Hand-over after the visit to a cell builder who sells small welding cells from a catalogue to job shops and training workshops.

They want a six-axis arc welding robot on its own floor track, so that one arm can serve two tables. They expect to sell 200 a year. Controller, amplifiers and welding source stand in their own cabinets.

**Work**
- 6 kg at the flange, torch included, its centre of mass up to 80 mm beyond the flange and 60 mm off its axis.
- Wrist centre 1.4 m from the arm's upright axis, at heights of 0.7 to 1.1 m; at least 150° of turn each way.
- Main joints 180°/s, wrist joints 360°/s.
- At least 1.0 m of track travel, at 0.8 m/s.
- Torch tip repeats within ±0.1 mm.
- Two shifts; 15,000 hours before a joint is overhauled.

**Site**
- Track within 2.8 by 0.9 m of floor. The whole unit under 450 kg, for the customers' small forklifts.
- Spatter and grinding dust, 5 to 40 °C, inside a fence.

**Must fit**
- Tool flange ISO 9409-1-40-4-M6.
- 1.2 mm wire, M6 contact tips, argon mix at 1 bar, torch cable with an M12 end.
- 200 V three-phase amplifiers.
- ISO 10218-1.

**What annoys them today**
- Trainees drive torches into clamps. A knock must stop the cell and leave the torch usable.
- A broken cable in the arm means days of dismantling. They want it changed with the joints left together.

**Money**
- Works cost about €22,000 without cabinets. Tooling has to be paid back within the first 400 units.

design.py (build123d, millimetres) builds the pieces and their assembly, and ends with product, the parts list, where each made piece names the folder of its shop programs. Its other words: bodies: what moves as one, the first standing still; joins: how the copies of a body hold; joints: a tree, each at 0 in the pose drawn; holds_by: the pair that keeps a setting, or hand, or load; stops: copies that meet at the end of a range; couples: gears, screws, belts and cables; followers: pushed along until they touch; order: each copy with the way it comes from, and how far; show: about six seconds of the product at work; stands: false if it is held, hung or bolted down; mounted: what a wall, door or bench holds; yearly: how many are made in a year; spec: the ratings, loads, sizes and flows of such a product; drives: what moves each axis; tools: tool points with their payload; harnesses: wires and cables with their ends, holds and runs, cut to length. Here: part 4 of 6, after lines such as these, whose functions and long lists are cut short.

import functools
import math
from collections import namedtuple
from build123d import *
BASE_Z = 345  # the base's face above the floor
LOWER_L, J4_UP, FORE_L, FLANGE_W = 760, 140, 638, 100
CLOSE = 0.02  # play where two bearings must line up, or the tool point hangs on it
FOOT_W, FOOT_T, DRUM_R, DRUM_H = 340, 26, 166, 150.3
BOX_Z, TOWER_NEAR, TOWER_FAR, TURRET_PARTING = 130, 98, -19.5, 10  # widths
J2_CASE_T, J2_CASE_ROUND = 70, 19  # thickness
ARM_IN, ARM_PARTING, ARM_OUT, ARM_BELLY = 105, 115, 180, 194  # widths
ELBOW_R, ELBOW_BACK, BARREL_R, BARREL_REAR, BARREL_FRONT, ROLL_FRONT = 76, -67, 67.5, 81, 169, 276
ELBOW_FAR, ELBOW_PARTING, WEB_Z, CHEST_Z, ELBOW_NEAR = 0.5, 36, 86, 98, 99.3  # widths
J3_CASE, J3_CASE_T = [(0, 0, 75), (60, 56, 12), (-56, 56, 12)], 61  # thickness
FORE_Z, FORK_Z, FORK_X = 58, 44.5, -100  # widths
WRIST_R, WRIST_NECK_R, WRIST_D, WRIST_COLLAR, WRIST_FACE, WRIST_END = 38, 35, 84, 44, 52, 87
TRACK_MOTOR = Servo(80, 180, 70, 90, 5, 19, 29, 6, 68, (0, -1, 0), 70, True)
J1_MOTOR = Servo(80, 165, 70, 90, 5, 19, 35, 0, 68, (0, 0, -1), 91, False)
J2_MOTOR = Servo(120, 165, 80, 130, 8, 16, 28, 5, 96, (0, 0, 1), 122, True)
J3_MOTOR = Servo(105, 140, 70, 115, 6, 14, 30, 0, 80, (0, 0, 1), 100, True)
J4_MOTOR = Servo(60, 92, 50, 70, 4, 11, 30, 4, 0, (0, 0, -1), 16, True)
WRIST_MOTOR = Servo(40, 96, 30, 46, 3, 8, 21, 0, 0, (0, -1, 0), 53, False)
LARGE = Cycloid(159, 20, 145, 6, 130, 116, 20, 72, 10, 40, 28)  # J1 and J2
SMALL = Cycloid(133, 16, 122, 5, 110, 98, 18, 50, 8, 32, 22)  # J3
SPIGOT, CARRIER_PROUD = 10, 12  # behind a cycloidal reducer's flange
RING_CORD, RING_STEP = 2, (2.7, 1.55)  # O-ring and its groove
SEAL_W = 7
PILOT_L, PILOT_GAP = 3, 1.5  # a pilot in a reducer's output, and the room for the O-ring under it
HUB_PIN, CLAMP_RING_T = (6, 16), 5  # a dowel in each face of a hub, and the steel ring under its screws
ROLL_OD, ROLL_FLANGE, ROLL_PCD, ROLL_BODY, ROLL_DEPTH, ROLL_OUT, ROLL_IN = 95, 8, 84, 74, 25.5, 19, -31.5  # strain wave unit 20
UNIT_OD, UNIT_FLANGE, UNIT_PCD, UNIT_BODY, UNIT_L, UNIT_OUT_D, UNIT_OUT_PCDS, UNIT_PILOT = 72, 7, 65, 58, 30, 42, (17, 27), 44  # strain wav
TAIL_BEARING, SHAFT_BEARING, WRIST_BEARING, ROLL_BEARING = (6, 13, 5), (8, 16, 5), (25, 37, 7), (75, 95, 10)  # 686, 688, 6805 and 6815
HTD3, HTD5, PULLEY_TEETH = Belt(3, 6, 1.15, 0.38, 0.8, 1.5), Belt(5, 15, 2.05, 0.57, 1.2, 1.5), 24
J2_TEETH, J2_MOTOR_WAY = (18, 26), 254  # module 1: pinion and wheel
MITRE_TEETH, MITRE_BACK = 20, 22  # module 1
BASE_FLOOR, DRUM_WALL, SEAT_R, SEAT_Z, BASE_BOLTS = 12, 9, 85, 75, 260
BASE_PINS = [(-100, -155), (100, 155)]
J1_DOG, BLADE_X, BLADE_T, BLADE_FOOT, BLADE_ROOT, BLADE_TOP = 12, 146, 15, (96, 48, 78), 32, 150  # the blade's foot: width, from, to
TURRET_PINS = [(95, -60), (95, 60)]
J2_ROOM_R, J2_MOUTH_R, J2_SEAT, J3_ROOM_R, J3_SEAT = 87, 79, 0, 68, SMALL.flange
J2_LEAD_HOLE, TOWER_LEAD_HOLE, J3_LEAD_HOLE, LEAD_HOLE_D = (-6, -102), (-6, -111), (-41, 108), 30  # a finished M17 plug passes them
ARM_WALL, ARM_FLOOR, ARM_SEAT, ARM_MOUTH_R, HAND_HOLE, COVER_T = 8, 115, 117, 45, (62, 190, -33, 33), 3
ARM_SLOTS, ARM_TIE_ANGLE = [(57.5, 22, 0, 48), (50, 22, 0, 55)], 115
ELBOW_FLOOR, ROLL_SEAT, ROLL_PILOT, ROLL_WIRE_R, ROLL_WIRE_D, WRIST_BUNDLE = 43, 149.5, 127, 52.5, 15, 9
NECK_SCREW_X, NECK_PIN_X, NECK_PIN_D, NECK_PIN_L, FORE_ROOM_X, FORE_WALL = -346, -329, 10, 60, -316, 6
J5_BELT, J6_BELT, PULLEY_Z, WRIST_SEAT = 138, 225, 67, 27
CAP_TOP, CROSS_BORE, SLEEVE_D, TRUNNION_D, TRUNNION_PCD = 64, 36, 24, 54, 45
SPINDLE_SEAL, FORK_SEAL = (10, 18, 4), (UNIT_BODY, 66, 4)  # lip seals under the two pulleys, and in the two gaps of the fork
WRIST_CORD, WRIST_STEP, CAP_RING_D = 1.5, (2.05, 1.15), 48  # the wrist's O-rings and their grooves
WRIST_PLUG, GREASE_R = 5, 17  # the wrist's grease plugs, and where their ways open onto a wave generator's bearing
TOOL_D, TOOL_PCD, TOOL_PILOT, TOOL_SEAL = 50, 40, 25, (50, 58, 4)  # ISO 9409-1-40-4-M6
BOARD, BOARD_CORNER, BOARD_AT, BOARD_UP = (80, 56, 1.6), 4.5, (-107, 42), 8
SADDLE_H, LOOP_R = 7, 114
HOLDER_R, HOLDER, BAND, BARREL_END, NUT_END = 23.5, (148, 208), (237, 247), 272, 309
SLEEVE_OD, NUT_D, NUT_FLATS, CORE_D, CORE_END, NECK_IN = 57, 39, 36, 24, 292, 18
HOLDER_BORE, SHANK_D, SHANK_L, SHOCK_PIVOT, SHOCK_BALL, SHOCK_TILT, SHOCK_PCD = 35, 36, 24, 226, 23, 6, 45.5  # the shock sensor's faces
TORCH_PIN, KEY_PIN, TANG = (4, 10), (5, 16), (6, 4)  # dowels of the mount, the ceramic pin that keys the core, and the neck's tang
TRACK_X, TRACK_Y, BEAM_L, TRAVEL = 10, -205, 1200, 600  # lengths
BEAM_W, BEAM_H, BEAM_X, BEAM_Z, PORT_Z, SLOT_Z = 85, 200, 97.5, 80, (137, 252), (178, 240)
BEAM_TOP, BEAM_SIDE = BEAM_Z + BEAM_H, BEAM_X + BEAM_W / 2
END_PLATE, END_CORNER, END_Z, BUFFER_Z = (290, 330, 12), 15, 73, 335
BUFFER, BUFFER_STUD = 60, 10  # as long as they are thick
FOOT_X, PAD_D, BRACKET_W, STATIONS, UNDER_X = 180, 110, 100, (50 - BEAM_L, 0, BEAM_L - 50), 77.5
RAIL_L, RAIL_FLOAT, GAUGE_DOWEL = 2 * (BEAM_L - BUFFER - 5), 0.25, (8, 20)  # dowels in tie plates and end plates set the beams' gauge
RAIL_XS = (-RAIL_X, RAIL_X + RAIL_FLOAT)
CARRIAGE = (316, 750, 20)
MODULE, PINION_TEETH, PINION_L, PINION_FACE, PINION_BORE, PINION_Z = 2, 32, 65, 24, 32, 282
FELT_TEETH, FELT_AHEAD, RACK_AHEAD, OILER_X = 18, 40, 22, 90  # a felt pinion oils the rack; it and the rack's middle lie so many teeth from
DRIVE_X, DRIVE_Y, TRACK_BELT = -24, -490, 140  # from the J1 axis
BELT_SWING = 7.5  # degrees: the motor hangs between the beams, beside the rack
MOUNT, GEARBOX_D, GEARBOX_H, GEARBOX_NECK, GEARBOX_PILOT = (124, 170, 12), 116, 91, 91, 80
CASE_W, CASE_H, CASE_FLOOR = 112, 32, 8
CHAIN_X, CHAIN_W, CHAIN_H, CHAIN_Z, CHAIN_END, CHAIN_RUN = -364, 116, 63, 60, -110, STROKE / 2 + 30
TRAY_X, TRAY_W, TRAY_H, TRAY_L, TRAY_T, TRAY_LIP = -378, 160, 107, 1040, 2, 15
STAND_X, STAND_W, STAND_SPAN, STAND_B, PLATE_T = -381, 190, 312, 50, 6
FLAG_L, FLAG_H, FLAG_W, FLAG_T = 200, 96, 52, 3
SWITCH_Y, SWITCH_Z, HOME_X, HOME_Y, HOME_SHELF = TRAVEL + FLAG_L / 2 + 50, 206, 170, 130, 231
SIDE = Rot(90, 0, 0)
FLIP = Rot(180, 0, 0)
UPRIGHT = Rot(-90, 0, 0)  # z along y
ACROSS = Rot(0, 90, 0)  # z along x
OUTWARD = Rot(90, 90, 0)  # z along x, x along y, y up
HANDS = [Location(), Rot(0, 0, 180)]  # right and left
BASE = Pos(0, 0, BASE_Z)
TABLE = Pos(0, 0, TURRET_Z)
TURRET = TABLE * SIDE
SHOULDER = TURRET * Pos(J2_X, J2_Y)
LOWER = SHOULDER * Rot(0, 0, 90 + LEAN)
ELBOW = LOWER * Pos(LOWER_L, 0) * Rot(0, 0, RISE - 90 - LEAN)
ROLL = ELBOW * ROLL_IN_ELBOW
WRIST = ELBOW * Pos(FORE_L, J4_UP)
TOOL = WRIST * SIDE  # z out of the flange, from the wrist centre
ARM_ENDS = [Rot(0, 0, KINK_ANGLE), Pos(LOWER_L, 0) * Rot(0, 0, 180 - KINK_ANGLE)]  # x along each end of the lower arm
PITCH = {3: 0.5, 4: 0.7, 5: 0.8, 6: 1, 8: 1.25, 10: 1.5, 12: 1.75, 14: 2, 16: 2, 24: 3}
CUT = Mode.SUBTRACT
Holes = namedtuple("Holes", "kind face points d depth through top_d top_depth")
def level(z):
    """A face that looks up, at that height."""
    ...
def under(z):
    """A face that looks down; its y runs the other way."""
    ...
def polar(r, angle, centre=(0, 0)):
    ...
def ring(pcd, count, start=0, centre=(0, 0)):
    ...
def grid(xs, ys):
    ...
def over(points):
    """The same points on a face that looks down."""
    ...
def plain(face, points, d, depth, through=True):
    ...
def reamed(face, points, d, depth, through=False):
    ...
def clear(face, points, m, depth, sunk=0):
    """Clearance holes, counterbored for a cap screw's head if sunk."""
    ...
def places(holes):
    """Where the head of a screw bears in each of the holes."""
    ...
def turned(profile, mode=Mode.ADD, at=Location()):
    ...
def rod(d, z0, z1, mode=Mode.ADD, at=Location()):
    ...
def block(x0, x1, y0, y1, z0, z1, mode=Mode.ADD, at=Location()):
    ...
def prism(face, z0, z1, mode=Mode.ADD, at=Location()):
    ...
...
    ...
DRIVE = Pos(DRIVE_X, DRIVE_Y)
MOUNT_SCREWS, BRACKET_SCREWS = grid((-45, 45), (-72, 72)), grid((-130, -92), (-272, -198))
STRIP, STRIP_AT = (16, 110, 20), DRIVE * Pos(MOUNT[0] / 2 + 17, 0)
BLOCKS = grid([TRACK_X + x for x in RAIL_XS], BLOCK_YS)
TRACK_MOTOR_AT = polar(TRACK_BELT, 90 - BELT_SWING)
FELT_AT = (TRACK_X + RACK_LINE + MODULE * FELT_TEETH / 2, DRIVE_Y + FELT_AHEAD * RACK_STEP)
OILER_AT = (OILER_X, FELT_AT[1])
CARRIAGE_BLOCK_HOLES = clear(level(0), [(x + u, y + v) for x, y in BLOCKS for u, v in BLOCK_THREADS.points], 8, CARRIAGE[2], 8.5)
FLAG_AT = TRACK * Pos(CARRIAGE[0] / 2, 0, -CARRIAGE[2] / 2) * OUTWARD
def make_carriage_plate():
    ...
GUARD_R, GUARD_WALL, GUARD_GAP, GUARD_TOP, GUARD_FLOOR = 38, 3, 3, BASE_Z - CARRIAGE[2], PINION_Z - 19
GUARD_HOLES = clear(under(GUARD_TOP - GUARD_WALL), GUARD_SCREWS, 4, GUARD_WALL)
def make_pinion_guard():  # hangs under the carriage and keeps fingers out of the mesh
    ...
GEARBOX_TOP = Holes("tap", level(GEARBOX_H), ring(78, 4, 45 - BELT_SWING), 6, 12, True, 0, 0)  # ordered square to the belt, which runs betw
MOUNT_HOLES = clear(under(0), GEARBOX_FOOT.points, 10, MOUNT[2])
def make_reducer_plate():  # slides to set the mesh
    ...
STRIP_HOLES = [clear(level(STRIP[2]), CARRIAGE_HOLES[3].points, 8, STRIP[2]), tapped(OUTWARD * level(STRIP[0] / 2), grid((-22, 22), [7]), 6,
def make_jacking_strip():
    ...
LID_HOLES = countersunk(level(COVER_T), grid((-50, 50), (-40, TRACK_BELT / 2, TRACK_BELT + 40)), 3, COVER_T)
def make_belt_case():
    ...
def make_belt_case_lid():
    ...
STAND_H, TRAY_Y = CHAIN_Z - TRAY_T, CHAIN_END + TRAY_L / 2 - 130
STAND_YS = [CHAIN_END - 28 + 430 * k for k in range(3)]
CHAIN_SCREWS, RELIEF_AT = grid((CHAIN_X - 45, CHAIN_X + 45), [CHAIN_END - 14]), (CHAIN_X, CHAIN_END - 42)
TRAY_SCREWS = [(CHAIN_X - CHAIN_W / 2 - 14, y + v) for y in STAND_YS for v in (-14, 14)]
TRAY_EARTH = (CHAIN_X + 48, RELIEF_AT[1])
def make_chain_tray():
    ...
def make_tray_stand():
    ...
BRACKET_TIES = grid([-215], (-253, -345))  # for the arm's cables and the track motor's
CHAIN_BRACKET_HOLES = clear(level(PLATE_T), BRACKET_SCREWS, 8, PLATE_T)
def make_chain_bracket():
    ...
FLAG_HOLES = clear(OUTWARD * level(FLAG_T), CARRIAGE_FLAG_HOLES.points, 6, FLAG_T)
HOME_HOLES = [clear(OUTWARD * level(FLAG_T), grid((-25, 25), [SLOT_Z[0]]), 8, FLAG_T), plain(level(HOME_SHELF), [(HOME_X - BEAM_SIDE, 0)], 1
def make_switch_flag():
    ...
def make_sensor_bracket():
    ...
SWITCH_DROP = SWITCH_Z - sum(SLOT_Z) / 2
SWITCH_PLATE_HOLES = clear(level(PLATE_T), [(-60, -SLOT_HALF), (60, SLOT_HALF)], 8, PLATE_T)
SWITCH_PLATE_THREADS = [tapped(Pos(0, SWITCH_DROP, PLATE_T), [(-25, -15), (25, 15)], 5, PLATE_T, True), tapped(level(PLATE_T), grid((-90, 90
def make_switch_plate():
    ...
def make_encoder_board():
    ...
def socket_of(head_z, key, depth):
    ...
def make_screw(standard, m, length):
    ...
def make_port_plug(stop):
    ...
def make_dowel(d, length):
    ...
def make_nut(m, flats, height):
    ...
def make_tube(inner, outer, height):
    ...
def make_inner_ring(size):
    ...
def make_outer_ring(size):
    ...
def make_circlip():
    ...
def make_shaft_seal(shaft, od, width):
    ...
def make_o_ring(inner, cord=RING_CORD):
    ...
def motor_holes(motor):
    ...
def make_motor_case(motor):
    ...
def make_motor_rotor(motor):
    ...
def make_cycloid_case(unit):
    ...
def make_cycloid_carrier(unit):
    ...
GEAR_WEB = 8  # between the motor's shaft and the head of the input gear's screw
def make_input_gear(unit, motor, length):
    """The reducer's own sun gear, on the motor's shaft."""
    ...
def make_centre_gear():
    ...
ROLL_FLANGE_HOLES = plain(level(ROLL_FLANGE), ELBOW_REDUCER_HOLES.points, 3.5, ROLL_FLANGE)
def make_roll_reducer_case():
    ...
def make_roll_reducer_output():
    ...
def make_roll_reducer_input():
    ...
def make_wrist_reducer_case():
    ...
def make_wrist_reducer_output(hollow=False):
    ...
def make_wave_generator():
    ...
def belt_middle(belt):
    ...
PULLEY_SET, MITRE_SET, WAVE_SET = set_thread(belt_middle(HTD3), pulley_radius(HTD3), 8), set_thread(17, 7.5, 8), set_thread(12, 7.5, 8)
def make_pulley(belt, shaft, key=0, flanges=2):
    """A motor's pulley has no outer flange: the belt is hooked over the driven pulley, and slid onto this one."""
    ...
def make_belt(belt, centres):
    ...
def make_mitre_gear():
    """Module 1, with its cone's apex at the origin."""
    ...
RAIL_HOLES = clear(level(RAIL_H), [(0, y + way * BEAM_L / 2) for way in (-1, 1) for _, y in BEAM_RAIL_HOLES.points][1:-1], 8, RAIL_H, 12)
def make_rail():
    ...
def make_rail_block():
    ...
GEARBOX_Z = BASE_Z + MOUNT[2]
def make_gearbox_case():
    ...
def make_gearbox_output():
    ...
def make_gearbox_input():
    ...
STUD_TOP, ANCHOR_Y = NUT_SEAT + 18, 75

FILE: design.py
def make_levelling_foot():
    with BuildPart() as foot:
        turned([(0, 0), (PAD_D / 2, 0), (PAD_D / 2, 23), (29, 45), (12, 45), (12, STUD_TOP - 1), (11, STUD_TOP), (0, STUD_TOP)])
        socket_of(STUD_TOP, 10, 8)
        prism(outline([(0, 0, 45), (0, ANCHOR_Y, 18)]), 0, 10)  # the lug for a floor anchor
        drill(plain(level(10), [(0, ANCHOR_Y)], 13.5, 10))
    return foot.part


def make_buffer():
    with BuildPart() as buffer:
        lathe_shape(stepped((BUFFER, -BUFFER, 0), (BUFFER_STUD, 0, END_PLATE[2]), lead=1))
    return buffer.part


OIL_STUD_L, OIL_PORT = 9, Pos(20, 0, -9) * ACROSS
FELT_Z = (PINION_Z + 1 - GUARD_TOP, PINION_Z + 22 - GUARD_TOP)


def make_oil_elbow():
    with BuildPart() as elbow:
        lathe_shape(stepped((10, -1, OIL_STUD_L)))
        prism(polygon(ring(19.6, 6, 30)), -16, 0)
        rod(10, -14, 0, at=OIL_PORT)
    return elbow.part


def make_felt_axle():  # the oil goes through it into the felt
    low, high = FELT_Z[0] - 0.2, FELT_Z[1] + 0.2
    with BuildPart() as axle:
        add(make_oil_elbow())
        lathe_shape(stepped((17, low - 1.5, low), (11.9, low, high), (17, high, -15), lead=0.3))
    return axle.part


def make_felt_pinion():
    with BuildPart() as pinion:
        prism(gear_face(MODULE, FELT_TEETH, BACKLASH), *FELT_Z)
        rod(12, *FELT_Z, CUT)
    return pinion.part


def make_lubricator():
    with BuildPart() as can:
        turned([(0, -OIL_STUD_L), (5, -OIL_STUD_L), (5, 0), (10, 0), (10, 5), (26, 14), (26, 52), (23, 55), (0, 55)])
    return can.part


SLOT_NUT_THREAD = Holes("tap", level(0), [(0, 0)], 8, 10, True, 0, 0)


def make_slot_nut():
    with BuildPart() as nut:
        block(-11, 11, -7, 7, -10, 0)
        drill(SLOT_NUT_THREAD)
    return nut.part


CHAIN_TOP = BASE_Z + PLATE_T + CHAIN_H
CHAIN_TAB = 5
CHAIN_FEET = [clear(level(z + CHAIN_TAB), CHAIN_SCREWS, 6, CHAIN_TAB) for z in (CHAIN_Z, BASE_Z + PLATE_T)]


def make_cable_chain(keep):
    """The run that lies in the tray, or the loop that travels with the carriage."""
    r, mid, bend = (CHAIN_TOP - CHAIN_Z - CHAIN_H) / 2, (CHAIN_TOP + CHAIN_Z) / 2, CHAIN_END + CHAIN_RUN
    loop = lambda radius: outline([(bend, mid, radius), (CHAIN_END, mid + radius, 0), (CHAIN_END, mid - radius, 0)])
    at = Pos(CHAIN_X, 0) * OUTWARD
    pivots = [(bend - r * math.pi / 6 * k, mid + way * r) for k in range(1, 5) for way in (-1, 1)] + [polar(r, a, (bend, mid)) for a in range(-90, 91, 30)]
    with BuildPart() as chain:
        prism((loop(r + CHAIN_H / 2) - loop(r - CHAIN_H / 2)).face(), -CHAIN_W / 2, CHAIN_W / 2, at=at)
        prism((loop(r + 13) - loop(r - 13)).face(), -40, 40, CUT, at)
        drill(*[plain(at * face, points, 44, 1) for face, points in ((level(CHAIN_W / 2), pivots), (under(-CHAIN_W / 2), over(pivots)))])  # the links' pivots
        for z in (CHAIN_Z, BASE_Z + PLATE_T):
            block(CHAIN_X - CHAIN_W / 2, CHAIN_X + CHAIN_W / 2, CHAIN_END - 26, CHAIN_END, z, z + CHAIN_TAB)
        drill(*CHAIN_FEET)
        block(-600, 0, -600, 600, *((0, CHAIN_Z + CHAIN_H) if keep is Keep.BOTTOM else (CHAIN_Z + CHAIN_H + 0.5, CHAIN_TOP)), Mode.INTERSECT)
    return chain.part


RELIEF_H = 20
RELIEF_HOLES = clear(level(5), grid((-25, 25), [0]), 6, 5)


def make_strain_relief():
    with BuildPart() as bridge:
        block(-32, 32, -7, 7, 0, 5)
        block(-18, 18, -7, 7, 0, RELIEF_H)
        block(-20, 20, -3, 3, RELIEF_H - 6, RELIEF_H - 3, CUT)
        drill(RELIEF_HOLES)
    return bridge.part


SADDLE_HOLE = Holes("drill", level(SADDLE_H), [(0, 0)], 4.5, SADDLE_H, True, 8, SADDLE_H - 2)


def make_tie_saddle():  # the bundle lies along x
    with BuildPart() as saddle:
        block(-8, 8, -5.5, 5.5, 0, SADDLE_H)
        block(-2.5, 2.5, -6, 6, SADDLE_H - 2.7, SADDLE_H - 1.2, CUT)
        drill(SADDLE_HOLE)
    return saddle.part


def make_lead_bush():  # slit, so that it goes round the leads after their plugs have passed
    return turned_ring((stepped((LEAD_HOLE_D + 0.6, -7, 0), (LEAD_HOLE_D + 3, 0, 2)), bored((14, -7, 2))))


def make_roll_grommet():  # it grips the wrist's bundle at each end of the J4 coil
    return turned_ring((stepped((ROLL_WIRE_D + 0.6, -5, 0), (ROLL_WIRE_D + 2.5, 0, 2)), bored((WRIST_BUNDLE, -5, 2))))


SOCKET_HOLES = clear(level(4), INLET_HOLES.points, 4, 4)
SOCKET_H, PLUG_H, PLUG_PLAN = 29, 72, oblong(-46.5, 46.5, -21.5, 21.5, 5)  # size 16B: bulkhead housing and high hood with side entry
PLUG_GLAND = Pos(-66, 0, SOCKET_H + 44) * Rot(0, -90, 0)
PLUG_PEGS = [Pos(x, 0, SOCKET_H + 8) * SIDE for x in (-22, 22)]


def make_base_socket():
    with BuildPart() as socket:
        prism(outline(oblong(-56.5, 56.5, -22, 22, 4)), 0, 4)
        prism(outline(PLUG_PLAN), 4, SOCKET_H)
        block(-39, 39, -15, 15, 4, SOCKET_H, CUT)
        block(-36, 36, -10, 10, -3, 0)
        for hand in HANDS:
            block(-30, 30, 21, 23, 4, 6, at=hand)
            block(-30, 30, 22, 23, 4, SOCKET_H + 14, at=hand)
        for peg in PLUG_PEGS:
            rod(5.1, -24, 24, CUT, peg)
        drill(SOCKET_HOLES)
    return socket.part


def make_base_plug():
    with BuildPart() as hood:
        add(drafted(outline(PLUG_PLAN), SOCKET_H, SOCKET_H + PLUG_H, 3))
        block(-39, 39, -15, 15, 5, SOCKET_H)
        prism(polygon(ring(40, 6)), -22, 0, at=PLUG_GLAND)
        for peg in PLUG_PEGS:
            rod(5, -22.7, 22.7, at=peg)
    return hood.part


SWITCH_W, SWITCH_PIVOT = 39, 48
SWITCH_HOLES = clear(level(SWITCH_W), SWITCH_PLATE_THREADS[0].points, 5, SWITCH_W, 4.5)


def make_limit_switch(way):
    """Its head is at the end that looks away from the middle of the track."""
    pivot = Pos(way * SWITCH_PIVOT, 0)
    with BuildPart() as switch:
        prism(outline(oblong(-34, 34, -21, 21, 3)), 0, SWITCH_W)
        block(-14, 14, -16, 16, 4, SWITCH_W, at=pivot)
        rod(8.1, SWITCH_W - 20.1, SWITCH_W, CUT, pivot)
        rod(12.2, SWITCH_W - 12.1, SWITCH_W - 7.9, CUT, pivot)
        rod(20, 34, 44, at=level(20) * Rot(0, -90 * way, 0))  # cable gland
        turned([(6, 14), (11, 14), (11, 16), (10, 17), (6, 17)], at=pivot * level(20) * Rot(0, 90 * way, 0))  # the head's cap
        drill(SWITCH_HOLES)
    return switch.part


def make_switch_lever():
    with BuildPart() as lever:
        lathe_shape(stepped((8, -20, -12), (12, -12, -8), (8, -8, 0.5), (18, 0.5, 14)))
        block(-5, 5, 0, 62, 3, 10)
        rod(20, 10, 17, at=Pos(0, 58))
    return lever.part


SHOCK_THREADS = Holes("tap", level(BAND[1]), SLEEVE_HOLES.points, 3, 6, True, 0, 0)
SHOCK_LEAD = level(HOLDER[1] + 8) * SIDE * level(SLEEVE_OD / 2 + 5)


def make_shock_sensor():
    """The fixed part. Inside, springs hold the flange on a three-point seat that returns it to one place, and a switch opens when it lifts."""
    top, r, socket = HOLDER[1] - SHANK_L, SHANK_D / 2, SHOCK_PIVOT - 11
    with BuildPart() as case:
        lathe_shape(stepped((SHANK_D - CLOSE, top, HOLDER[1]), (SLEEVE_OD, HOLDER[1], BAND[0])), bored((SHANK_D - 8, top, BAND[0])))
        add((level(SHOCK_PIVOT) * Solid.make_sphere(SHOCK_BALL + 0.05)).split(Plane.XY.offset(socket)), mode=CUT)
        for hole in HOLDER_SET_HOLES:
            rod(hole.d + 0.1, r - 1 - HOLDER_R, 0, CUT, hole.face)
        rod(8, -6, 0, at=SHOCK_LEAD)  # cable gland
        drill(SHOCK_PIN_HOLE)
    return case.part


def make_shock_flange():
    with BuildPart() as flange:
        add((level(SHOCK_PIVOT) * Solid.make_sphere(SHOCK_BALL)).split(Plane.XY.offset(SHOCK_PIVOT - 7)))
        lathe_shape(stepped((SLEEVE_OD, BAND[0] + 3.2, BAND[1]), (SHANK_D - CLOSE, BAND[1], BAND[1] + 2)))
        rod(STEM_D + 5, HOLDER[1], BARREL_END, CUT)
        drill(SHOCK_THREADS, reamed(level(BAND[1]), SHOCK_PIN_HOLE.points, TORCH_PIN[0], TORCH_PIN[1] / 2, True))
    return flange.part


HOME_TOP, HOME_L = BASE_Z - CARRIAGE[2] / 2 + 8 - FLAG_H - 2, 32


def make_home_sensor():
    with BuildPart() as sensor:
        lathe_shape(stepped((18, -HOME_L, 0)))
    return sensor.part


# ======== Where the pieces stand ========
def turn(angle):
    return Rot(0, 0, angle)


BEAMS = [TRACK * hand * Pos(0, way * BEAM_L / 2) for hand in HANDS for way in (-1, 1)]
SPLICE_PINS = [beam * place * level(-12) for beam in BEAMS[::2] for place in places(BEAM_PIN_HOLES[1])]
FEET = [TRACK * hand * Pos(0, y) for hand in HANDS for y in STATIONS]
TIE_PLATES = [TRACK * Pos(0, way * BEAM_L / 2) * under(BEAM_Z) for way in (-1, 1)]
ENDS = [TRACK * hand * Pos(0, -BEAM_L, END_MIDDLE) * SIDE for hand in HANDS]
FLANKS = [TRACK * hand * Pos(BEAM_SIDE, 0, sum(SLOT_Z) / 2) * OUTWARD for hand in HANDS]
RAILS = [TRACK * Pos(x, 0, BEAM_TOP) for x in RAIL_XS]
GAUGE_DOWELS = [*[plate * place * level(-GAUGE_DOWEL[1]) for plate in TIE_PLATES for place in places(TIE_GAUGE_HOLES)], *[end * place * level(-7.5) for end in ENDS for place in places(END_GAUGE_HOLES)]]
RACK = TRACK * Pos(0, RACK_Y, BEAM_TOP)
SWITCH_PLATES = [FLANKS[0] * Pos(way * (SWITCH_Y - SWITCH_PIVOT), 0) for way in (-1, 1)]
SWITCHES = [plate * Pos(0, SWITCH_DROP, PLATE_T) for plate in SWITCH_PLATES]
LEVERS = [switch * Pos(way * SWITCH_PIVOT, 0, SWITCH_W) for switch, way in zip(SWITCHES, (-1, 1))]
HOME, HOME_SENSOR = TRACK * Pos(BEAM_SIDE, HOME_Y), TRACK * Pos(HOME_X, HOME_Y)
SLOT_NUTS = [*[side * Pos(x, y, -4) for side in FLANKS for x, y in SIDE_PLATE_HOLES.points], *[HOME * OUTWARD * Pos(x, y, -4) for x, y in HOME_HOLES[0].points],
             *[plate * Pos(x, y, -4) for plate in SWITCH_PLATES for x, y in SWITCH_PLATE_HOLES.points]]
RELIEFS = [Pos(*RELIEF_AT, CHAIN_Z), Pos(*RELIEF_AT, BASE_Z + PLATE_T), *[Pos(*at, BASE_Z + PLATE_T) * turn(90) for at in BRACKET_TIES]]
GEARBOX = DRIVE * level(GEARBOX_Z)
BELT_CASE = GEARBOX * level(GEARBOX_H)
M0 = BELT_CASE * Pos(*TRACK_MOTOR_AT) * turn(-90)
TRACK_PULLEYS = [shaft * level(CASE_FLOOR) * turn(-BELT_SWING) for shaft in (M0 * turn(-90), BELT_CASE)]
FELT_AXLE, OIL_ELBOW = BASE * Pos(*FELT_AT, -CARRIAGE[2]), BASE * Pos(*OILER_AT, -CARRIAGE[2]) * turn(180)

R1 = BASE * level(SEAT_Z + LARGE.flange)
M1 = TABLE * under(J1_MOTOR_Z) * turn(-90)
R2, C2 = SHOULDER * level(J2_SEAT), LOWER * ARM_ENDS[0] * level(J2_SEAT)  # a reducer's case, and its carrier
CASE2 = R2 * level(-LARGE.flange)
M2 = CASE2 * Pos(*J2_MOTOR_AT, -J2_CASE_T)
PINION2 = M2 * turn(J2_MOTOR_WAY + 180 / J2_TEETH[0])
R3, C3 = ELBOW * level(J3_SEAT), LOWER * ARM_ENDS[1] * level(J3_SEAT)
M3 = ELBOW * level(-J3_CASE_T) * turn(180)
GEAR_SEATS = [M1 * level(J1_MOTOR.reach + GEAR_WEB), M2 * level(J2_PINION_SEAT), M3 * level(J3_MOTOR.reach + GEAR_WEB)]
STOP_DOGS = [carrier * turn(stop.at) * under(-stop.unit.flange - CARRIER_PROUD) for carrier, stop in ((C2, J2_STOP), (C3, J3_STOP))]
STOP_PADS = [[dog * seat for seat in pad_seats(stop)] for dog, stop in zip(STOP_DOGS, (J2_STOP, J3_STOP))]
STOP_PLUGS = [[case * mouth for mouth in port_mouths(stop)] for case, stop in ((CASE2, J2_STOP), (ELBOW, J3_STOP))]
R4, M4 = ROLL * level(ROLL_SEAT), ROLL * level(BARREL_REAR) * turn(90)
R5, R6 = WRIST * under(UNIT_Z), TOOL * level(WRIST_FACE)
FAR, CROSS = WRIST * FLIP, WRIST * FLIP * turn(45)
MOTOR_PLATES = [WRIST * side * Pos(-x, 0, FORE_Z) for side, x in zip(SIDES, (J5_BELT, J6_BELT))]
M5, M6 = [plate * turn(-90) for plate in MOTOR_PLATES]
PULLEYS = [*[plate * level(PULLEY_Z - FORE_Z) for plate in MOTOR_PLATES], WRIST * level(PULLEY_Z), CROSS * level(PULLEY_Z)]
SHAFT_BEARINGS = [WRIST * level(UNIT_Z), CROSS * level(MITRE_BACK), CROSS * level(CROSS_SHAFT.steps[0][1]), TOOL * level(MITRE_BACK), TOOL * level(J6_SHAFT.steps[0][1])]
HATCHES = [*[(BASE * face, BASE_COVER_HOLES) for face in BASE_PADS], (TURRET * J2_HATCH_SEAT, J2_HATCH_HOLES)]
SIDE_COVERS = [WRIST * side * level(FORE_Z) for side in SIDES]
PANELS = [LOWER * end * level(ARM_OUT) for end in ARM_ENDS]
CLAMP_RINGS = [LOWER * end * level(ARM_SEAT) for end in ARM_ENDS]
HUB_PINS = [carrier * Pos(unit.out_pcd / 2, 0, unit.out + z - HUB_PIN[1] / 2) for carrier, unit, length in ((C2, LARGE, J2_HUB_L), (C3, SMALL, J3_HUB_L)) for z in (0, length)]
PCB = TABLE * Pos(*BOARD_AT, BOARD_UP)
TORCH_PINS = [(seat, frame * place * level(-TORCH_PIN[1] / 2)) for seat, frame, holes in (  # the piece that each is pressed into, and its place
    ("Torch bracket", TOOL, BRACKET_PIN_HOLES), *[("Torch block", TOOL, holes) for holes in TORCH_BLOCK_PIN_HOLES], ("Shock sensor", TORCH, SHOCK_PIN_HOLE),
    ("Shock flange", TORCH * level(BAND[1] - HOLDER[1]), SHOCK_PIN_HOLE)) for place in places(holes)]
ROLL_GROMMETS = [ELBOW * places(ELBOW_WIRE_HOLE)[0], WRIST * places(FORE_WIRE_HOLE)[0]]
EARTHS = [BASE * Pos(*over(BASE_TIE_HOLES.points)[1], BASE_FLOOR) * turn(195), BEAMS[1] * places(BEAM_EARTH_HOLE)[0], Pos(*TRAY_EARTH, CHAIN_Z) * turn(-90),
          LOWER * places(ARM_EARTH_HOLE)[0], ELBOW * places(ELBOW_EARTH_HOLE)[0] * turn(160), WRIST * Pos(*FORE_EARTH_HOLE.points[0]) * under(FORE_Z - 8) * turn(200)]
EARTHED, EARTH_LUG = ["carriage", "frame", "frame", "lower arm", "elbow", "forearm"], 0.8
GREASE_PORTS = [frame * places(port)[0] for frame, ports in ((BASE, [BASE_GREASE_PORT]), (CASE2, J2_GREASE_PORTS), (ELBOW, J3_GREASE_PORTS), (TABLE, TABLE_GREASE_PORTS)) for port in ports]

SADDLES = [  # body, place
    ("carriage", BASE * Pos(*over(BASE_TIE_HOLES.points)[0], BASE_FLOOR) * turn(40)),
    ("turret", TABLE * places(TABLE_LOW_TIE)[0] * turn(180)),
    ("turret", TABLE * places(TABLE_TOP_TIE)[0]),
    ("turret", TURRET * places(TURRET_TIE_HOLES[1])[0] * turn(90)),
    ("turret", TURRET * places(TURRET_TIE_HOLES[0])[0] * turn(90)),
    ("lower arm", LOWER * places(ARM_DISC_TIES[0])[0] * turn(90 - ARM_TIE_ANGLE)),
    ("lower arm", LOWER * places(ARM_FLOOR_TIES[0])[0]),
    ("lower arm", LOWER * places(ARM_FLOOR_TIES[1])[0] * turn(180)),
    ("lower arm", LOWER * places(ARM_DISC_TIES[1])[0] * turn(270 - ARM_TIE_ANGLE)),
    ("elbow", ELBOW * places(ELBOW_TIE_HOLES[0])[0] * turn(90)),
    ("elbow", ELBOW * places(ELBOW_TIE_HOLES[1])[0]),
    ("elbow", ELBOW * places(ELBOW_TIE_HOLES[2])[0] * turn(180)),
    ("forearm", WRIST * Pos(*FORE_TIE_HOLE.points[0]) * under(FORE_Z - 8)),
    *[("frame", switch * Pos(-way * 90, 0)) for switch, way in zip(SWITCHES, (-1, 1))],
    ("frame", HOME * places(HOME_HOLES[2])[0])]
Screws = namedtuple("Screws", "standard m length body places")


def screws(m, length, body, frames, *holes, standard="ISO4762"):
    """A set of like screws: in those holes of each frame, or at the frames themselves."""
    frames = frames if isinstance(frames, list) else [frames]
    spots = [spot for group in holes for spot in places(group)] or [Location()]
    bodies = body if isinstance(body, list) else [body] * len(frames)
    return Screws(standard, m, length, [b for b in bodies for _ in spots], [frame * spot for frame in frames for spot in spots])


# Cap screws are class 12.9, the others 10.9. All go in with medium threadlocker, the plugs with thread sealant; the covers and hatches are bedded in liquid gasket.
SUNK, BUTTON, GRUB = dict(standard="ISO10642"), dict(standard="ISO7380"), dict(standard="ISO4026")
SCREWS = {
    "Tie plate screw": screws(10, 20, "frame", TIE_PLATES, TIE_PLATE_HOLES),
    "Foot bracket screw": screws(10, 25, "frame", FEET, FOOT_HOLES),
    "Side plate screw": screws(8, 25, "frame", FLANKS, SIDE_PLATE_HOLES, **SUNK),
    "Rail screw": screws(8, 30, "frame", [RAILS[0], RAILS[1] * Pos(-RAIL_FLOAT, 0)], RAIL_HOLES),
    "Rack screw": screws(6, 30, "frame", RACK, RACK_HOLES),
    "End plate screw": screws(14, 40, "frame", ENDS, END_HOLES),
    "Switch plate screw": screws(8, 20, "frame", SWITCH_PLATES, SWITCH_PLATE_HOLES, **BUTTON),
    "Switch screw": screws(5, 40, "frame", SWITCHES, SWITCH_HOLES),
    "Sensor bracket screw": screws(8, 16, "frame", HOME, HOME_HOLES[0], **BUTTON),
    "Tray screw": screws(6, 8, "frame", [Pos(x, y, CHAIN_Z) for x, y in TRAY_SCREWS], **BUTTON),
    "Chain screw": screws(6, 12, ["frame"] * 2 + ["carriage"] * 2, [*places(CHAIN_FEET[0]), *places(CHAIN_FEET[1])]),
    "Strain relief screw": screws(6, 12, ["frame"] + 3 * ["carriage"], RELIEFS, RELIEF_HOLES),
    "Block screw": screws(8, 20, "carriage", BASE, CARRIAGE_BLOCK_HOLES),
    "Guard screw": screws(4, 10, "carriage", DRIVE, GUARD_HOLES, **BUTTON),
    "Chain bracket screw": screws(8, 20, "carriage", BASE, CHAIN_BRACKET_HOLES),
    "Flag screw": screws(6, 12, "carriage", BASE * FLAG_AT * OUTWARD.inverse(), FLAG_HOLES, **BUTTON),
    "Gearbox screw": screws(10, 25, "carriage", BASE * DRIVE, MOUNT_HOLES),
    "Pinion screw": screws(10, 25, "pinion", DRIVE * under(PINION_Z - 5)),
    "Reducer plate screw": screws(8, 30, "carriage", [GEARBOX * Pos(*p) for p in MOUNT_SCREWS]),
    "Strip screw": screws(8, 35, "carriage", BASE * STRIP_AT, STRIP_HOLES[0]),
    "Jacking screw": screws(6, 30, "carriage", BASE * STRIP_AT * Pos(5, 0), STRIP_HOLES[1]),
    "Belt case screw": screws(6, 16, "carriage", GEARBOX * level(CASE_FLOOR), GEARBOX_TOP),
    "Track motor screw": screws(5, 16, "carriage", M0, motor_holes(TRACK_MOTOR)),
    "Track pulley set screw": screws(4, 6, ["track rotor", "track input"], [p * level(belt_middle(HTD5)) * UPRIGHT * level(TRACK_MOTOR.shaft / 2 + 6) for p in TRACK_PULLEYS], **GRUB),
    "Lid screw": screws(3, 10, "carriage", BELT_CASE * level(CASE_H), LID_HOLES, **SUNK),
    "Base bolt": screws(16, 40, "carriage", BASE, BASE_BOLT_HOLES),
    "Socket screw": screws(4, 12, "carriage", BASE * INLET, SOCKET_HOLES),
    "Earth screw": screws(4, 8, EARTHED, [earth * level(EARTH_LUG + 0.9) for earth in EARTHS]),
    "J1 flange screw": screws(6, 30, "carriage", [R1 * Pos(*p) for p in flange_ring(LARGE)]),
    "J1 output screw": screws(10, 30, "turret", TABLE, TABLE_OUTPUT_HOLES),
    "J1 stop screw": screws(J1_DOG, 16, "turret", TABLE, TABLE_STOP_HOLE),
    "J1 motor screw": screws(5, 16, "turret", M1, motor_holes(J1_MOTOR)),
    "Input gear screw": screws(5, 20, ["J1 rotor", "J3 rotor"], [seat * level(1) for seat in GEAR_SEATS[::2]]),
    "Turret screw": screws(10, 30, "turret", TABLE, TABLE_TURRET_HOLES),
    "Board screw": screws(3, 16, "turret", [PCB * Pos(x, y, BOARD[2]) for x, y in BOARD_HOLES]),
    "Turret cover screw": screws(5, 16, "turret", TURRET, *HOOD_HOLES),
    "Hatch screw": screws(4, 10, 8 * ["carriage"] + 4 * ["turret"], [frame * place for frame, holes in HATCHES for place in places(holes)], **SUNK),
    "Blade screw": screws(10, 30, "carriage", BASE, BASE_BLADE_HOLES, **SUNK),
    "Tower cover screw": screws(4, 12, "turret", TURRET * level(TOWER_NEAR), TOWER_COVER_HOLES, **SUNK),
    "J2 flange screw": screws(6, 45, "turret", TURRET, TURRET_FLANGE_HOLES),
    "J2 motor screw": screws(8, 25, "turret", M2, motor_holes(J2_MOTOR)),
    "J2 pinion screw": screws(5, 35, "J2 rotor", GEAR_SEATS[1] * level(1)),
    "J2 stop screw": screws(10, 40, "lower arm", STOP_DOGS[0], dog_holes(J2_STOP)[0]),
    "J2 pad screw": screws(4, 8, "lower arm", STOP_PADS[0], pad_hole(J2_STOP), **BUTTON),
    "J2 output screw": screws(10, 120, "lower arm", CLAMP_RINGS[0], hub_holes(LARGE, CLAMP_RING_T)),
    "J3 output screw": screws(8, 100, "lower arm", CLAMP_RINGS[1], hub_holes(SMALL, CLAMP_RING_T)),
    "J3 stop screw": screws(8, 35, "lower arm", STOP_DOGS[1], dog_holes(J3_STOP)[0]),
    "J3 pad screw": screws(4, 8, "lower arm", STOP_PADS[1], pad_hole(J3_STOP), **BUTTON),
    "Arm cover screw": screws(3, 10, "lower arm", PANELS, PANEL_HOLES, **SUNK),
    "J3 flange screw": screws(5, 40, "elbow", ELBOW, ELBOW_FLANGE_HOLES),
    "J3 motor screw": screws(6, 20, "elbow", M3, motor_holes(J3_MOTOR)),
    "Grease plug": screws(8, 8, ["carriage"] + 2 * ["turret"] + 2 * ["elbow"] + 2 * ["turret"], [port * level(-0.5) for port in GREASE_PORTS], **GRUB),
    "J4 flange screw": screws(3, 16, "elbow", R4, ROLL_FLANGE_HOLES),
    "J4 motor screw": screws(4, 16, "elbow", M4, motor_holes(J4_MOTOR)),
    "Coupling screw": screws(3, 20, "J4 rotor", R4 * level(ROLL_IN), COUPLING_HOLES),
    "Roll housing screw": screws(5, 110, "elbow", ROLL, ROLL_HOUSING_HOLES),
    "Elbow cover screw": screws(4, 8, "elbow", ELBOW * level(CHEST_Z), CHEST_COVER_HOLES, **BUTTON),
    "Elbow hatch screw": screws(3, 8, "elbow", ELBOW, *J3_HATCH_HOLES, **SUNK),
    "Roll hatch screw": screws(3, 8, "elbow", ROLL, *ROLL_HATCH_HOLES, **SUNK),
    "J4 output screw": screws(4, 16, "forearm", ROLL, ROLL_SHAFT_HOLES),
    "Neck screw": screws(8, 30, "forearm", WRIST, *FORE_NECK_HOLES),
    "Cheek screw": screws(3, 16, "forearm", [WRIST, FAR], INPUT_CAP_HOLES[0]),
    "Wrist motor screw": screws(3, 8, "forearm", [M5, M6], motor_holes(WRIST_MOTOR)),
    "Motor plate screw": screws(4, 12, "forearm", [plate * Pos(x, y, COVER_T) for plate in MOTOR_PLATES for x, y in PLATE_SCREWS]),
    "Forearm cover screw": screws(3, 30, "forearm", SIDE_COVERS, SIDE_COVER_HOLES[0]),
    "Forearm nose screw": screws(3, 20, "forearm", SIDE_COVERS, SIDE_COVER_HOLES[1]),
    "J5 output screw": screws(4, 12, "wrist", [WRIST * Pos(*p) * under(WRIST_SEAT - WRIST_OUTPUT_HOLES.depth) for p in WRIST_OUTPUT_HOLES.points]),
    "Trunnion screw": screws(3, 12, "wrist", FAR, TRUNNION_HOLES),
    "Wrist grease plug": screws(WRIST_PLUG, 6, 2 * ["forearm"] + 4 * ["wrist"], [WRIST * place * level(-0.5) for port in (J5_GREASE_PORTS, *MITRE_GREASE_PORTS, *J6_GREASE_PORTS) for place in places(port)], **GRUB),
    "Wrist cap screw": screws(3, 40, "wrist", TOOL, WRIST_CAP_HOLES),
    "Pulley set screw": screws(3, 5, ["J5 rotor", "J6 rotor", "J5 input", "cross shaft"], [p * level(belt_middle(HTD3)) * ACROSS * level(SPINDLE_FLAT + 5) for p in PULLEYS], **GRUB),
    "Mitre set screw": screws(3, 4, ["cross shaft", "J6 input"], [CROSS, TOOL], MITRE_SET, **GRUB),
    "Generator set screw": screws(3, 4, ["J5 input", "J6 input"], [R5, R6], WAVE_SET, **GRUB),
    "J6 output screw": screws(4, 12, "flange", TOOL, TOOL_UNIT_HOLES),
    "Torch bracket screw": screws(6, 20, "flange", TOOL, BRACKET_HOLES),
    "Torch arm screw": screws(5, 30, "flange", TOOL, TORCH_ARM_HOLES[0]),
    "Torch holder screw": screws(5, 45, "flange", TOOL, TORCH_ARM_HOLES[1]),
    "Shank set screw": screws(4, 6, "flange", [TORCH * hole.face * level(-0.5) for hole in HOLDER_SET_HOLES], **GRUB),
    "Sleeve screw": screws(3, 25, "torch", TORCH, SLEEVE_HOLES),
    "Saddle screw": screws(4, 8, [body for body, _ in SADDLES[:-3]], [place for _, place in SADDLES[:-3]], SADDLE_HOLE, **BUTTON),
    "Switch saddle screw": screws(4, 6, "frame", [place for _, place in SADDLES[-3:]], SADDLE_HOLE, **BUTTON),
}


def fitted(name):
    return [place * make_screw(*SCREWS[name][:3]) for place in SCREWS[name].places]


def copies(piece, frames):
    return [frame * piece for frame in frames]


if __name__ == "__main__":
    assembly = Compound(children=[
        *copies(make_track_beam(), BEAMS),  # Track beam
        *copies(make_dowel(8, 24), SPLICE_PINS),  # Splice pin
        *copies(make_tie_plate(), TIE_PLATES),  # Tie plate
        *copies(make_dowel(*GAUGE_DOWEL), GAUGE_DOWELS),  # Gauge dowel
        *copies(make_side_plate(), FLANKS),  # Side plate
        *copies(make_slot_nut(), SLOT_NUTS),  # Slot nut
        *copies(make_foot_bracket(), FEET),  # Foot bracket
        *copies(make_levelling_foot(), [Pos((foot * Pos(FOOT_X, 0)).position) for foot in FEET]),  # Levelling foot
        *copies(make_nut(24, 36, 12), [foot * Pos(FOOT_X, 0, NUT_SEAT) for foot in FEET]),  # Foot nut
        *copies(make_rail(), RAILS),  # Rail
        *copies(make_rail_block(), [Pos(x, y, BEAM_TOP) for x, y in BLOCKS]),  # Rail block
        RACK * make_rack(),  # Rack-1
        *copies(make_end_plate(), ENDS),  # End plate
        *copies(make_buffer(), [end * Pos(*p) for end in ENDS for p in BUFFER_HOLES.points]),  # Buffer
        *copies(make_switch_plate(), SWITCH_PLATES),  # Switch plate
        SWITCHES[0] * make_limit_switch(-1),  # Near limit switch-1
        SWITCHES[1] * make_limit_switch(1),  # Far limit switch-1
        *copies(make_switch_lever(), LEVERS),  # Switch lever
        HOME * make_sensor_bracket(),  # Sensor bracket-1
        HOME_SENSOR * level(HOME_TOP) * make_home_sensor(),  # Home sensor-1
        *copies(make_nut(18, 24, 4), [HOME_SENSOR * level(z) for z in (HOME_SHELF, HOME_SHELF - FLAG_T - 4)]),  # Sensor nut
        *copies(make_tray_stand(), [Pos(STAND_X, y) for y in STAND_YS]),  # Tray stand
        Pos(TRAY_X, TRAY_Y, STAND_H) * make_chain_tray(),  # Chain tray-1
        Location() * make_cable_chain(Keep.BOTTOM),  # Chain run-1
        Location() * make_cable_chain(Keep.TOP),  # Chain loop-1
        *copies(make_strain_relief(), RELIEFS),  # Strain relief
        BASE * make_carriage_plate(),  # Carriage plate-1
        DRIVE * make_pinion_guard(),  # Pinion guard-1
        FELT_AXLE * make_felt_axle(),  # Felt pinion axle-1
        FELT_AXLE * make_felt_pinion(),  # Felt pinion-1
        OIL_ELBOW * make_oil_elbow(),  # Oil elbow-1
        BASE * Pos(*OILER_AT) * make_lubricator(),  # Lubricator-1
        BASE * make_chain_bracket(),  # Chain bracket-1
        BASE * FLAG_AT * OUTWARD.inverse() * make_switch_flag(),  # Switch flag-1
        BASE * DRIVE * make_reducer_plate(),  # Reducer plate-1
        BASE * STRIP_AT * make_jacking_strip(),  # Jacking strip-1
        *copies(make_nut(6, 10, 3.2), [BASE * STRIP_AT * place for place in places(STRIP_HOLES[1])]),  # Jacking nut
        GEARBOX * make_gearbox_case(),  # Track gearbox-1
        GEARBOX * make_gearbox_output(),  # Track gearbox output-1
        GEARBOX * turn(-BELT_SWING) * make_gearbox_input(),  # Track gearbox input-1
        DRIVE * level(PINION_Z) * make_track_pinion(),  # Track pinion-1
        DRIVE * level(PINION_Z) * make_retaining_plate(),  # Retaining plate-1
        BELT_CASE * make_belt_case(),  # Belt case-1
        BELT_CASE * level(CASE_H) * make_belt_case_lid(),  # Belt case lid-1
        M0 * make_motor_case(TRACK_MOTOR),  # Track motor-1
        M0 * turn(-90 - BELT_SWING) * make_motor_rotor(TRACK_MOTOR),  # Track rotor-1
        TRACK_PULLEYS[0] * make_pulley(HTD5, TRACK_MOTOR.shaft, TRACK_MOTOR.key, 1),  # Track motor pulley-1
        TRACK_PULLEYS[1] * make_pulley(HTD5, TRACK_MOTOR.shaft, TRACK_MOTOR.key),  # Track pulley-1
        BELT_CASE * level(CASE_FLOOR + belt_middle(HTD5)) * turn(90 - BELT_SWING) * make_belt(HTD5, TRACK_BELT),  # Track belt-1
        BASE * make_base(),  # Base-1
        BASE * BLADE * make_stop_blade(),  # Stop blade-1
        *copies(make_base_cover(), [BASE * face for face in BASE_PADS]),  # Base cover
        *copies(make_dowel(10, 24), [*[BASE * Pos(x, y, -12) for x, y in BASE_PINS], *[TABLE * Pos(x, y, -12) for x, y in TURRET_PINS]]),  # Dowel
        BASE * INLET * make_base_socket(),  # Base socket-1
        BASE * INLET * make_base_plug(),  # Base plug-1
        *copies(make_tube(4.1, 7.6, 0.9), [earth * level(EARTH_LUG) for earth in EARTHS]),  # Earth lock washer
        R1 * make_cycloid_case(LARGE),  # J1 reducer-1
        R1 * make_cycloid_carrier(LARGE),  # J1 carrier-1
        M1 * make_input_gear(LARGE, J1_MOTOR, 78),  # J1 input gear-1
        M1 * make_motor_case(J1_MOTOR),  # J1 motor-1
        M1 * make_motor_rotor(J1_MOTOR),  # J1 rotor-1
        *copies(make_o_ring(LARGE.body), [r * level(-LARGE.flange - RING_STEP[1] / 2) for r in (R1, R2)]),  # Large O-ring
        *copies(make_o_ring(LARGE.pilot - 5), [r * level(LARGE.out - PILOT_L - PILOT_GAP / 2) for r in (R1, R2)]),  # Large pilot O-ring
        *copies(make_tube(5.1, 9, 1), GEAR_SEATS),  # Sealing ring
        *copies(make_shaft_seal(LARGE.gear, seal_od(LARGE), SEAL_W), [M1 * level(5), M2 * level(5)]),  # Large shaft seal
        TABLE * make_swivel_table(),  # Swivel table-1
        TURRET * make_turret(),  # Turret-1
        TURRET * make_turret_cover(),  # Turret cover-1
        TURRET * level(TOWER_NEAR) * make_tower_cover(),  # Tower cover-1
        TURRET * J2_HATCH_SEAT * make_shoulder_hatch(),  # Shoulder hatch-1
        BASE * level(DRUM_H) * make_base_felt(),  # Base felt-1
        SHOULDER * level(TOWER_NEAR + COVER_T) * make_shoulder_felt(),  # Shoulder felt-1
        ELBOW * level(ELBOW_NEAR) * make_elbow_felt(),  # Elbow felt-1
        PCB * make_encoder_board(),  # Encoder board-1
        *copies(make_tube(3.2, 6, BOARD_UP), [PCB * Pos(x, y, -BOARD_UP) for x, y in BOARD_HOLES]),  # Board spacer
        R2 * make_cycloid_case(LARGE),  # J2 reducer-1
        C2 * make_cycloid_carrier(LARGE),  # J2 carrier-1
        R2 * turn(J2_MOTOR_WAY) * make_centre_gear(),  # J2 centre gear-1
        CASE2 * make_shoulder_gear_case(),  # Shoulder gear case-1

        PINION2 * make_shoulder_pinion(),  # Shoulder pinion-1
        M2 * make_motor_case(J2_MOTOR),  # J2 motor-1
        PINION2 * make_motor_rotor(J2_MOTOR),  # J2 rotor-1
        C2 * level(LARGE.out) * make_shoulder_hub(),  # Shoulder hub-1
        LOWER * make_lower_arm(),  # Lower arm-1
        *copies(make_arm_cover(), PANELS),  # Arm cover
        C3 * level(SMALL.out) * make_elbow_hub(),  # Elbow hub-1
        *copies(make_dowel(*HUB_PIN), HUB_PINS),  # Hub pin
        CLAMP_RINGS[0] * make_shoulder_clamp_ring(),  # Shoulder clamp ring-1
        CLAMP_RINGS[1] * make_elbow_clamp_ring(),  # Elbow clamp ring-1
        STOP_DOGS[0] * make_shoulder_stop_dog(),  # Shoulder stop dog-1
        *copies(make_shoulder_stop_pad(), STOP_PADS[0]),  # Shoulder stop pad
        STOP_DOGS[1] * make_elbow_stop_dog(),  # Elbow stop dog-1
        *copies(make_elbow_stop_pad(), STOP_PADS[1]),  # Elbow stop pad
        *copies(make_port_plug(J2_STOP), STOP_PLUGS[0]),  # Shoulder stop plug
        *copies(make_port_plug(J3_STOP), STOP_PLUGS[1]),  # Elbow stop plug
        R3 * make_cycloid_case(SMALL),  # J3 reducer-1
        C3 * make_cycloid_carrier(SMALL),  # J3 carrier-1
        M3 * make_input_gear(SMALL, J3_MOTOR, J3_CASE_T + 14),  # J3 input gear-1
        ELBOW * level(-RING_STEP[1] / 2) * make_o_ring(SMALL.body),  # Small O-ring-1
        R3 * level(SMALL.out - PILOT_L - PILOT_GAP / 2) * make_o_ring(SMALL.pilot - 5),  # Small pilot O-ring-1
        M3 * level(5) * make_shaft_seal(SMALL.gear, seal_od(SMALL), SEAL_W),  # Small shaft seal-1
        ELBOW * make_elbow_gear_case(),  # Elbow gear case-1
        M3 * make_motor_case(J3_MOTOR),  # J3 motor-1
        M3 * make_motor_rotor(J3_MOTOR),  # J3 rotor-1
        ELBOW * make_elbow_housing(),  # Elbow housing-1
        ELBOW * level(CHEST_Z) * make_elbow_cover(),  # Elbow cover-1
        ELBOW * make_elbow_hatch(),  # Elbow hatch-1
        *copies(make_lead_bush(), [CASE2 * places(J2_CASE_LEAD_HOLE)[0], ELBOW * places(ELBOW_LEAD_HOLE)[0]]),  # Grommet
        *copies(make_roll_grommet(), ROLL_GROMMETS),  # Roll grommet
        M4 * make_motor_case(J4_MOTOR),  # J4 motor-1
        M4 * turn(-90) * make_motor_rotor(J4_MOTOR),  # J4 rotor-1
        R4 * level(ROLL_IN) * make_roll_coupling(),  # Roll coupling-1
        R4 * make_roll_reducer_case(),  # J4 reducer-1
        R4 * make_roll_reducer_output(),  # J4 output-1
        R4 * make_roll_reducer_input(),  # J4 input-1
        ROLL * make_roll_shaft(),  # Roll shaft-1
        ROLL * make_roll_housing(),  # Roll housing-1
        ROLL * make_roll_hatch(),  # Roll hatch-1
        ROLL * level(ROLL_BEARING_Z) * make_outer_ring(ROLL_BEARING),  # Roll bearing outer-1
        ROLL * level(ROLL_BEARING_Z) * make_inner_ring(ROLL_BEARING),  # Roll bearing inner-1
        ROLL * level(ROLL_BEARING_Z) * make_circlip(),  # Roll circlip-1
        WRIST * make_forearm(),  # Forearm-1
        *copies(make_forearm_cover(), SIDE_COVERS),  # Forearm cover
        *copies(make_motor_plate(), MOTOR_PLATES),  # Motor plate
        *copies(make_motor_case(WRIST_MOTOR), [M5, M6]),  # Wrist motor
        *copies(make_motor_rotor(WRIST_MOTOR), MOTOR_PLATES),  # Wrist rotor
        *copies(make_pulley(HTD3, WRIST_MOTOR.shaft, flanges=1), PULLEYS[:2]),  # Wrist motor pulley
        *copies(make_pulley(HTD3, WRIST_MOTOR.shaft), PULLEYS[2:]),  # Wrist pulley
        PULLEYS[0] * level(belt_middle(HTD3)) * make_belt(HTD3, J5_BELT),  # J5 belt-1
        PULLEYS[1] * level(belt_middle(HTD3)) * make_belt(HTD3, J6_BELT),  # J6 belt-1
        R5 * make_wrist_reducer_case(),  # J5 reducer-1
        R5 * make_wrist_reducer_output(hollow=True),  # J5 flexspline-1
        R5 * make_wave_generator(),  # J5 wave generator-1
        R6 * make_wrist_reducer_case(),  # J6 reducer-1
        R6 * make_wrist_reducer_output(),  # J6 flexspline-1
        R6 * make_wave_generator(),  # J6 wave generator-1
        WRIST * make_input_cap(),  # Input cap-1
        WRIST * level(UNIT_Z + WRIST_STEP[1] / 2) * make_o_ring(CAP_RING_D, WRIST_CORD),  # Input cap O-ring-1
        FAR * level(WRIST_SEAT - WRIST_STEP[1] / 2) * make_o_ring(CROSS_BORE, WRIST_CORD),  # Trunnion O-ring-1
        R6 * level(-WRIST_STEP[1] / 2) * make_o_ring(UNIT_PILOT, WRIST_CORD),  # J6 O-ring-1
        *copies(make_shaft_seal(*SPINDLE_SEAL), [side * under(PULLEY_Z) for side in (WRIST, FAR)]),  # Spindle seal
        *copies(make_shaft_seal(*FORK_SEAL), [side * under(WRIST_D / 2) for side in (WRIST, FAR)]),  # Fork seal
        WRIST * make_bend_shaft(),  # Bend shaft-1
        FAR * make_bearing_cap(),  # Bearing cap-1
        FAR * level(WRIST_BEARING_Z) * make_outer_ring(WRIST_BEARING),  # Wrist bearing outer-1
        FAR * level(WRIST_BEARING_Z) * make_inner_ring(WRIST_BEARING),  # Wrist bearing inner-1
        *copies(make_outer_ring(SHAFT_BEARING), SHAFT_BEARINGS),  # Shaft bearing outer
        *copies(make_inner_ring(SHAFT_BEARING), SHAFT_BEARINGS),  # Shaft bearing inner
        WRIST * level(TAIL_Z) * make_outer_ring(TAIL_BEARING),  # Tail bearing outer-1
        WRIST * level(TAIL_Z) * make_inner_ring(TAIL_BEARING),  # Tail bearing inner-1
        WRIST * make_wrist_housing(),  # Wrist housing-1
        FAR * make_wrist_trunnion(),  # Wrist trunnion-1
        CROSS * make_cross_shaft(),  # Cross shaft-1
        *copies(make_mitre_gear(), [CROSS, TOOL]),  # Mitre gear
        TOOL * make_bearing_sleeve(),  # Bearing sleeve-1
        TOOL * make_twist_shaft(),  # Twist shaft-1
        TOOL * make_wrist_cap(),  # Wrist cap-1
        TOOL * under(WRIST_END - 1.5) * make_shaft_seal(*TOOL_SEAL),  # Flange seal-1
        TOOL * make_tool_flange(),  # Tool flange-1
        TOOL * Pos(TOOL_PCD / 2, 0, FLANGE_W - 7) * make_dowel(6, 12),  # Flange pin-1
        WRIST * Pos(NECK_PIN_X, 0) * UPRIGHT * level(-NECK_PIN_L / 2) * make_dowel(NECK_PIN_D, NECK_PIN_L),  # Neck pin-1
        TOOL * make_torch_bracket(),  # Torch bracket-1
        TOOL * make_torch_arm(),  # Torch arm-1
        TOOL * make_torch_block(),  # Torch block-1
        TORCH * make_torch_holder(),  # Torch holder-1
        TORCH * make_torch_bush(),  # Torch bush-1
        TORCH * make_torch_core(),  # Torch core-1
        *copies(make_dowel(*TORCH_PIN), [place for _, place in TORCH_PINS]),  # Torch pin
        TORCH * make_shock_sensor(),  # Shock sensor-1
        TORCH * make_shock_flange(),  # Shock flange-1
        TORCH * KEY_AXIS * level(KEY_FOOT) * make_dowel(KEY_PIN[0] + 0.02, KEY_PIN[1]),  # Core pin-1
        TORCH * make_insulating_ring(),  # Insulating ring-1
        TORCH * make_lower_sleeve(),  # Lower sleeve-1
        TORCH * level(CORE_TOP) * make_stem_sleeve(),  # Stem sleeve-1
        TORCH * make_torch_nut(),  # Torch nut-1
        TORCH * make_nut_cover(),  # Nut cover-1
        TORCH * level(GAS_RING_AT) * make_o_ring(*GAS_RING),  # Gas O-ring-1
        TORCH * make_torch_neck(),  # Torch neck-1
        TORCH * make_neck_collar(),  # Neck collar-1
        TORCH * make_neck_jacket(),  # Neck jacket-1
        TORCH * make_liner(),  # Wire liner-1
        TORCH * level(NIPPLE_SEAT - NIPPLE_L) * make_liner_nut(),  # Liner nut-1
        TIP * make_tip_holder(),  # Tip holder-1
        TIP * make_contact_tip(),  # Contact tip-1
        TIP * make_nozzle_insulator(),  # Nozzle insulator-1
        TIP * make_nozzle_seat(),  # Nozzle seat-1
        TIP * make_gas_nozzle(),  # Gas nozzle-1
        *copies(make_tie_saddle(), [place for _, place in SADDLES]),  # Tie saddle
        *fitted("Tie plate screw"),  # Tie plate screw
        *fitted("Foot bracket screw"),  # Foot bracket screw
        *fitted("Side plate screw"),  # Side plate screw
        *fitted("Rail screw"),  # Rail screw
        *fitted("Rack screw"),  # Rack screw
        *fitted("End plate screw"),  # End plate screw
        *fitted("Switch plate screw"),  # Switch plate screw
        *fitted("Switch screw"),  # Switch screw
        *fitted("Sensor bracket screw"),  # Sensor bracket screw
        *fitted("Tray screw"),  # Tray screw
        *fitted("Chain screw"),  # Chain screw
        *fitted("Strain relief screw"),  # Strain relief screw
        *fitted("Block screw"),  # Block screw
        *fitted("Guard screw"),  # Guard screw
        *fitted("Chain bracket screw"),  # Chain bracket screw
        *fitted("Flag screw"),  # Flag screw
        *fitted("Gearbox screw"),  # Gearbox screw
        *fitted("Pinion screw"),  # Pinion screw
        *fitted("Reducer plate screw"),  # Reducer plate screw
        *fitted("Strip screw"),  # Strip screw
        *fitted("Jacking screw"),  # Jacking screw
        *fitted("Belt case screw"),  # Belt case screw
        *fitted("Track motor screw"),  # Track motor screw
        *fitted("Track pulley set screw"),  # Track pulley set screw
        *fitted("Lid screw"),  # Lid screw
        *fitted("Base bolt"),  # Base bolt
        *fitted("Socket screw"),  # Socket screw
        *fitted("Earth screw"),  # Earth screw
        *fitted("J1 flange screw"),  # J1 flange screw
        *fitted("J1 output screw"),  # J1 output screw
        *fitted("J1 stop screw"),  # J1 stop screw
        *fitted("J1 motor screw"),  # J1 motor screw
        *fitted("Input gear screw"),  # Input gear screw
        *fitted("Turret screw"),  # Turret screw
        *fitted("Board screw"),  # Board screw
        *fitted("Turret cover screw"),  # Turret cover screw
        *fitted("Hatch screw"),  # Hatch screw
        *fitted("Blade screw"),  # Blade screw
        *fitted("Tower cover screw"),  # Tower cover screw
        *fitted("J2 flange screw"),  # J2 flange screw
        *fitted("J2 motor screw"),  # J2 motor screw
        *fitted("J2 pinion screw"),  # J2 pinion screw
        *fitted("J2 stop screw"),  # J2 stop screw
        *fitted("J2 pad screw"),  # J2 pad screw
        *fitted("J2 output screw"),  # J2 output screw
        *fitted("J3 output screw"),  # J3 output screw
        *fitted("J3 stop screw"),  # J3 stop screw
        *fitted("J3 pad screw"),  # J3 pad screw
        *fitted("Arm cover screw"),  # Arm cover screw
        *fitted("J3 flange screw"),  # J3 flange screw
        *fitted("J3 motor screw"),  # J3 motor screw
        *fitted("Grease plug"),  # Grease plug
        *fitted("J4 flange screw"),  # J4 flange screw
        *fitted("J4 motor screw"),  # J4 motor screw
        *fitted("Coupling screw"),  # Coupling screw
        *fitted("Roll housing screw"),  # Roll housing screw
        *fitted("Elbow cover screw"),  # Elbow cover screw
        *fitted("Elbow hatch screw"),  # Elbow hatch screw
        *fitted("Roll hatch screw"),  # Roll hatch screw
        *fitted("J4 output screw"),  # J4 output screw
        *fitted("Neck screw"),  # Neck screw
        *fitted("Cheek screw"),  # Cheek screw
        *fitted("Wrist motor screw"),  # Wrist motor screw
        *fitted("Motor plate screw"),  # Motor plate screw
        *fitted("Forearm cover screw"),  # Forearm cover screw
        *fitted("Forearm nose screw"),  # Forearm nose screw
        *fitted("J5 output screw"),  # J5 output screw
        *fitted("Trunnion screw"),  # Trunnion screw
        *fitted("Wrist grease plug"),  # Wrist grease plug
        *fitted("Wrist cap screw"),  # Wrist cap screw
        *fitted("Pulley set screw"),  # Pulley set screw
        *fitted("Mitre set screw"),  # Mitre set screw
        *fitted("Generator set screw"),  # Generator set screw
        *fitted("J6 output screw"),  # J6 output screw
        *fitted("Torch bracket screw"),  # Torch bracket screw
        *fitted("Torch arm screw"),  # Torch arm screw
        *fitted("Torch holder screw"),  # Torch holder screw
        *fitted("Shank set screw"),  # Shank set screw
        *fitted("Sleeve screw"),  # Sleeve screw
        *fitted("Saddle screw"),  # Saddle screw
        *fitted("Switch saddle screw"),  # Switch saddle screw
    ])


# ======== The product ========
def named(name, *numbers):
    return [f"{name}-{k}" for k in numbers]


def every(name, count):
    return named(name, *range(1, count + 1))


def firsts(names):
    return [name if name[-1].isdigit() else f"{name}-1" for name in names.split(", ")]


def spot(frame, x=0, y=0, z=0):
    return [round(v, 3) for v in (frame * Pos(x, y, z)).position]


def way(frame, x=0, y=0, z=1):
    return [round(v, 6) for v in (frame * Pos(x, y, z)).position - frame.position]


def thread(d, z0, z1, male=False, pitch=0, at=Location()):
    return {"male": male, "d": d, "pitch": pitch or PITCH[d], "from": spot(at, z=z0), "to": spot(at, z=z1)}


def threads(*groups):
    return [thread(h.d, 0, -h.depth, at=place) for h in groups for place in places(h)]


def made(material, finish, names, **more):
    return {name: {"folder": name.lower().replace(" ", "_"), "material": material, "finish": finish, **more} for name in names.split(", ")}


def bought(what, finish, material, grams, cut=(), **more):
    return {"bought": what, "finish": finish, "material": material, "grams": grams, **({"threads": cut} if cut else {}), **more}
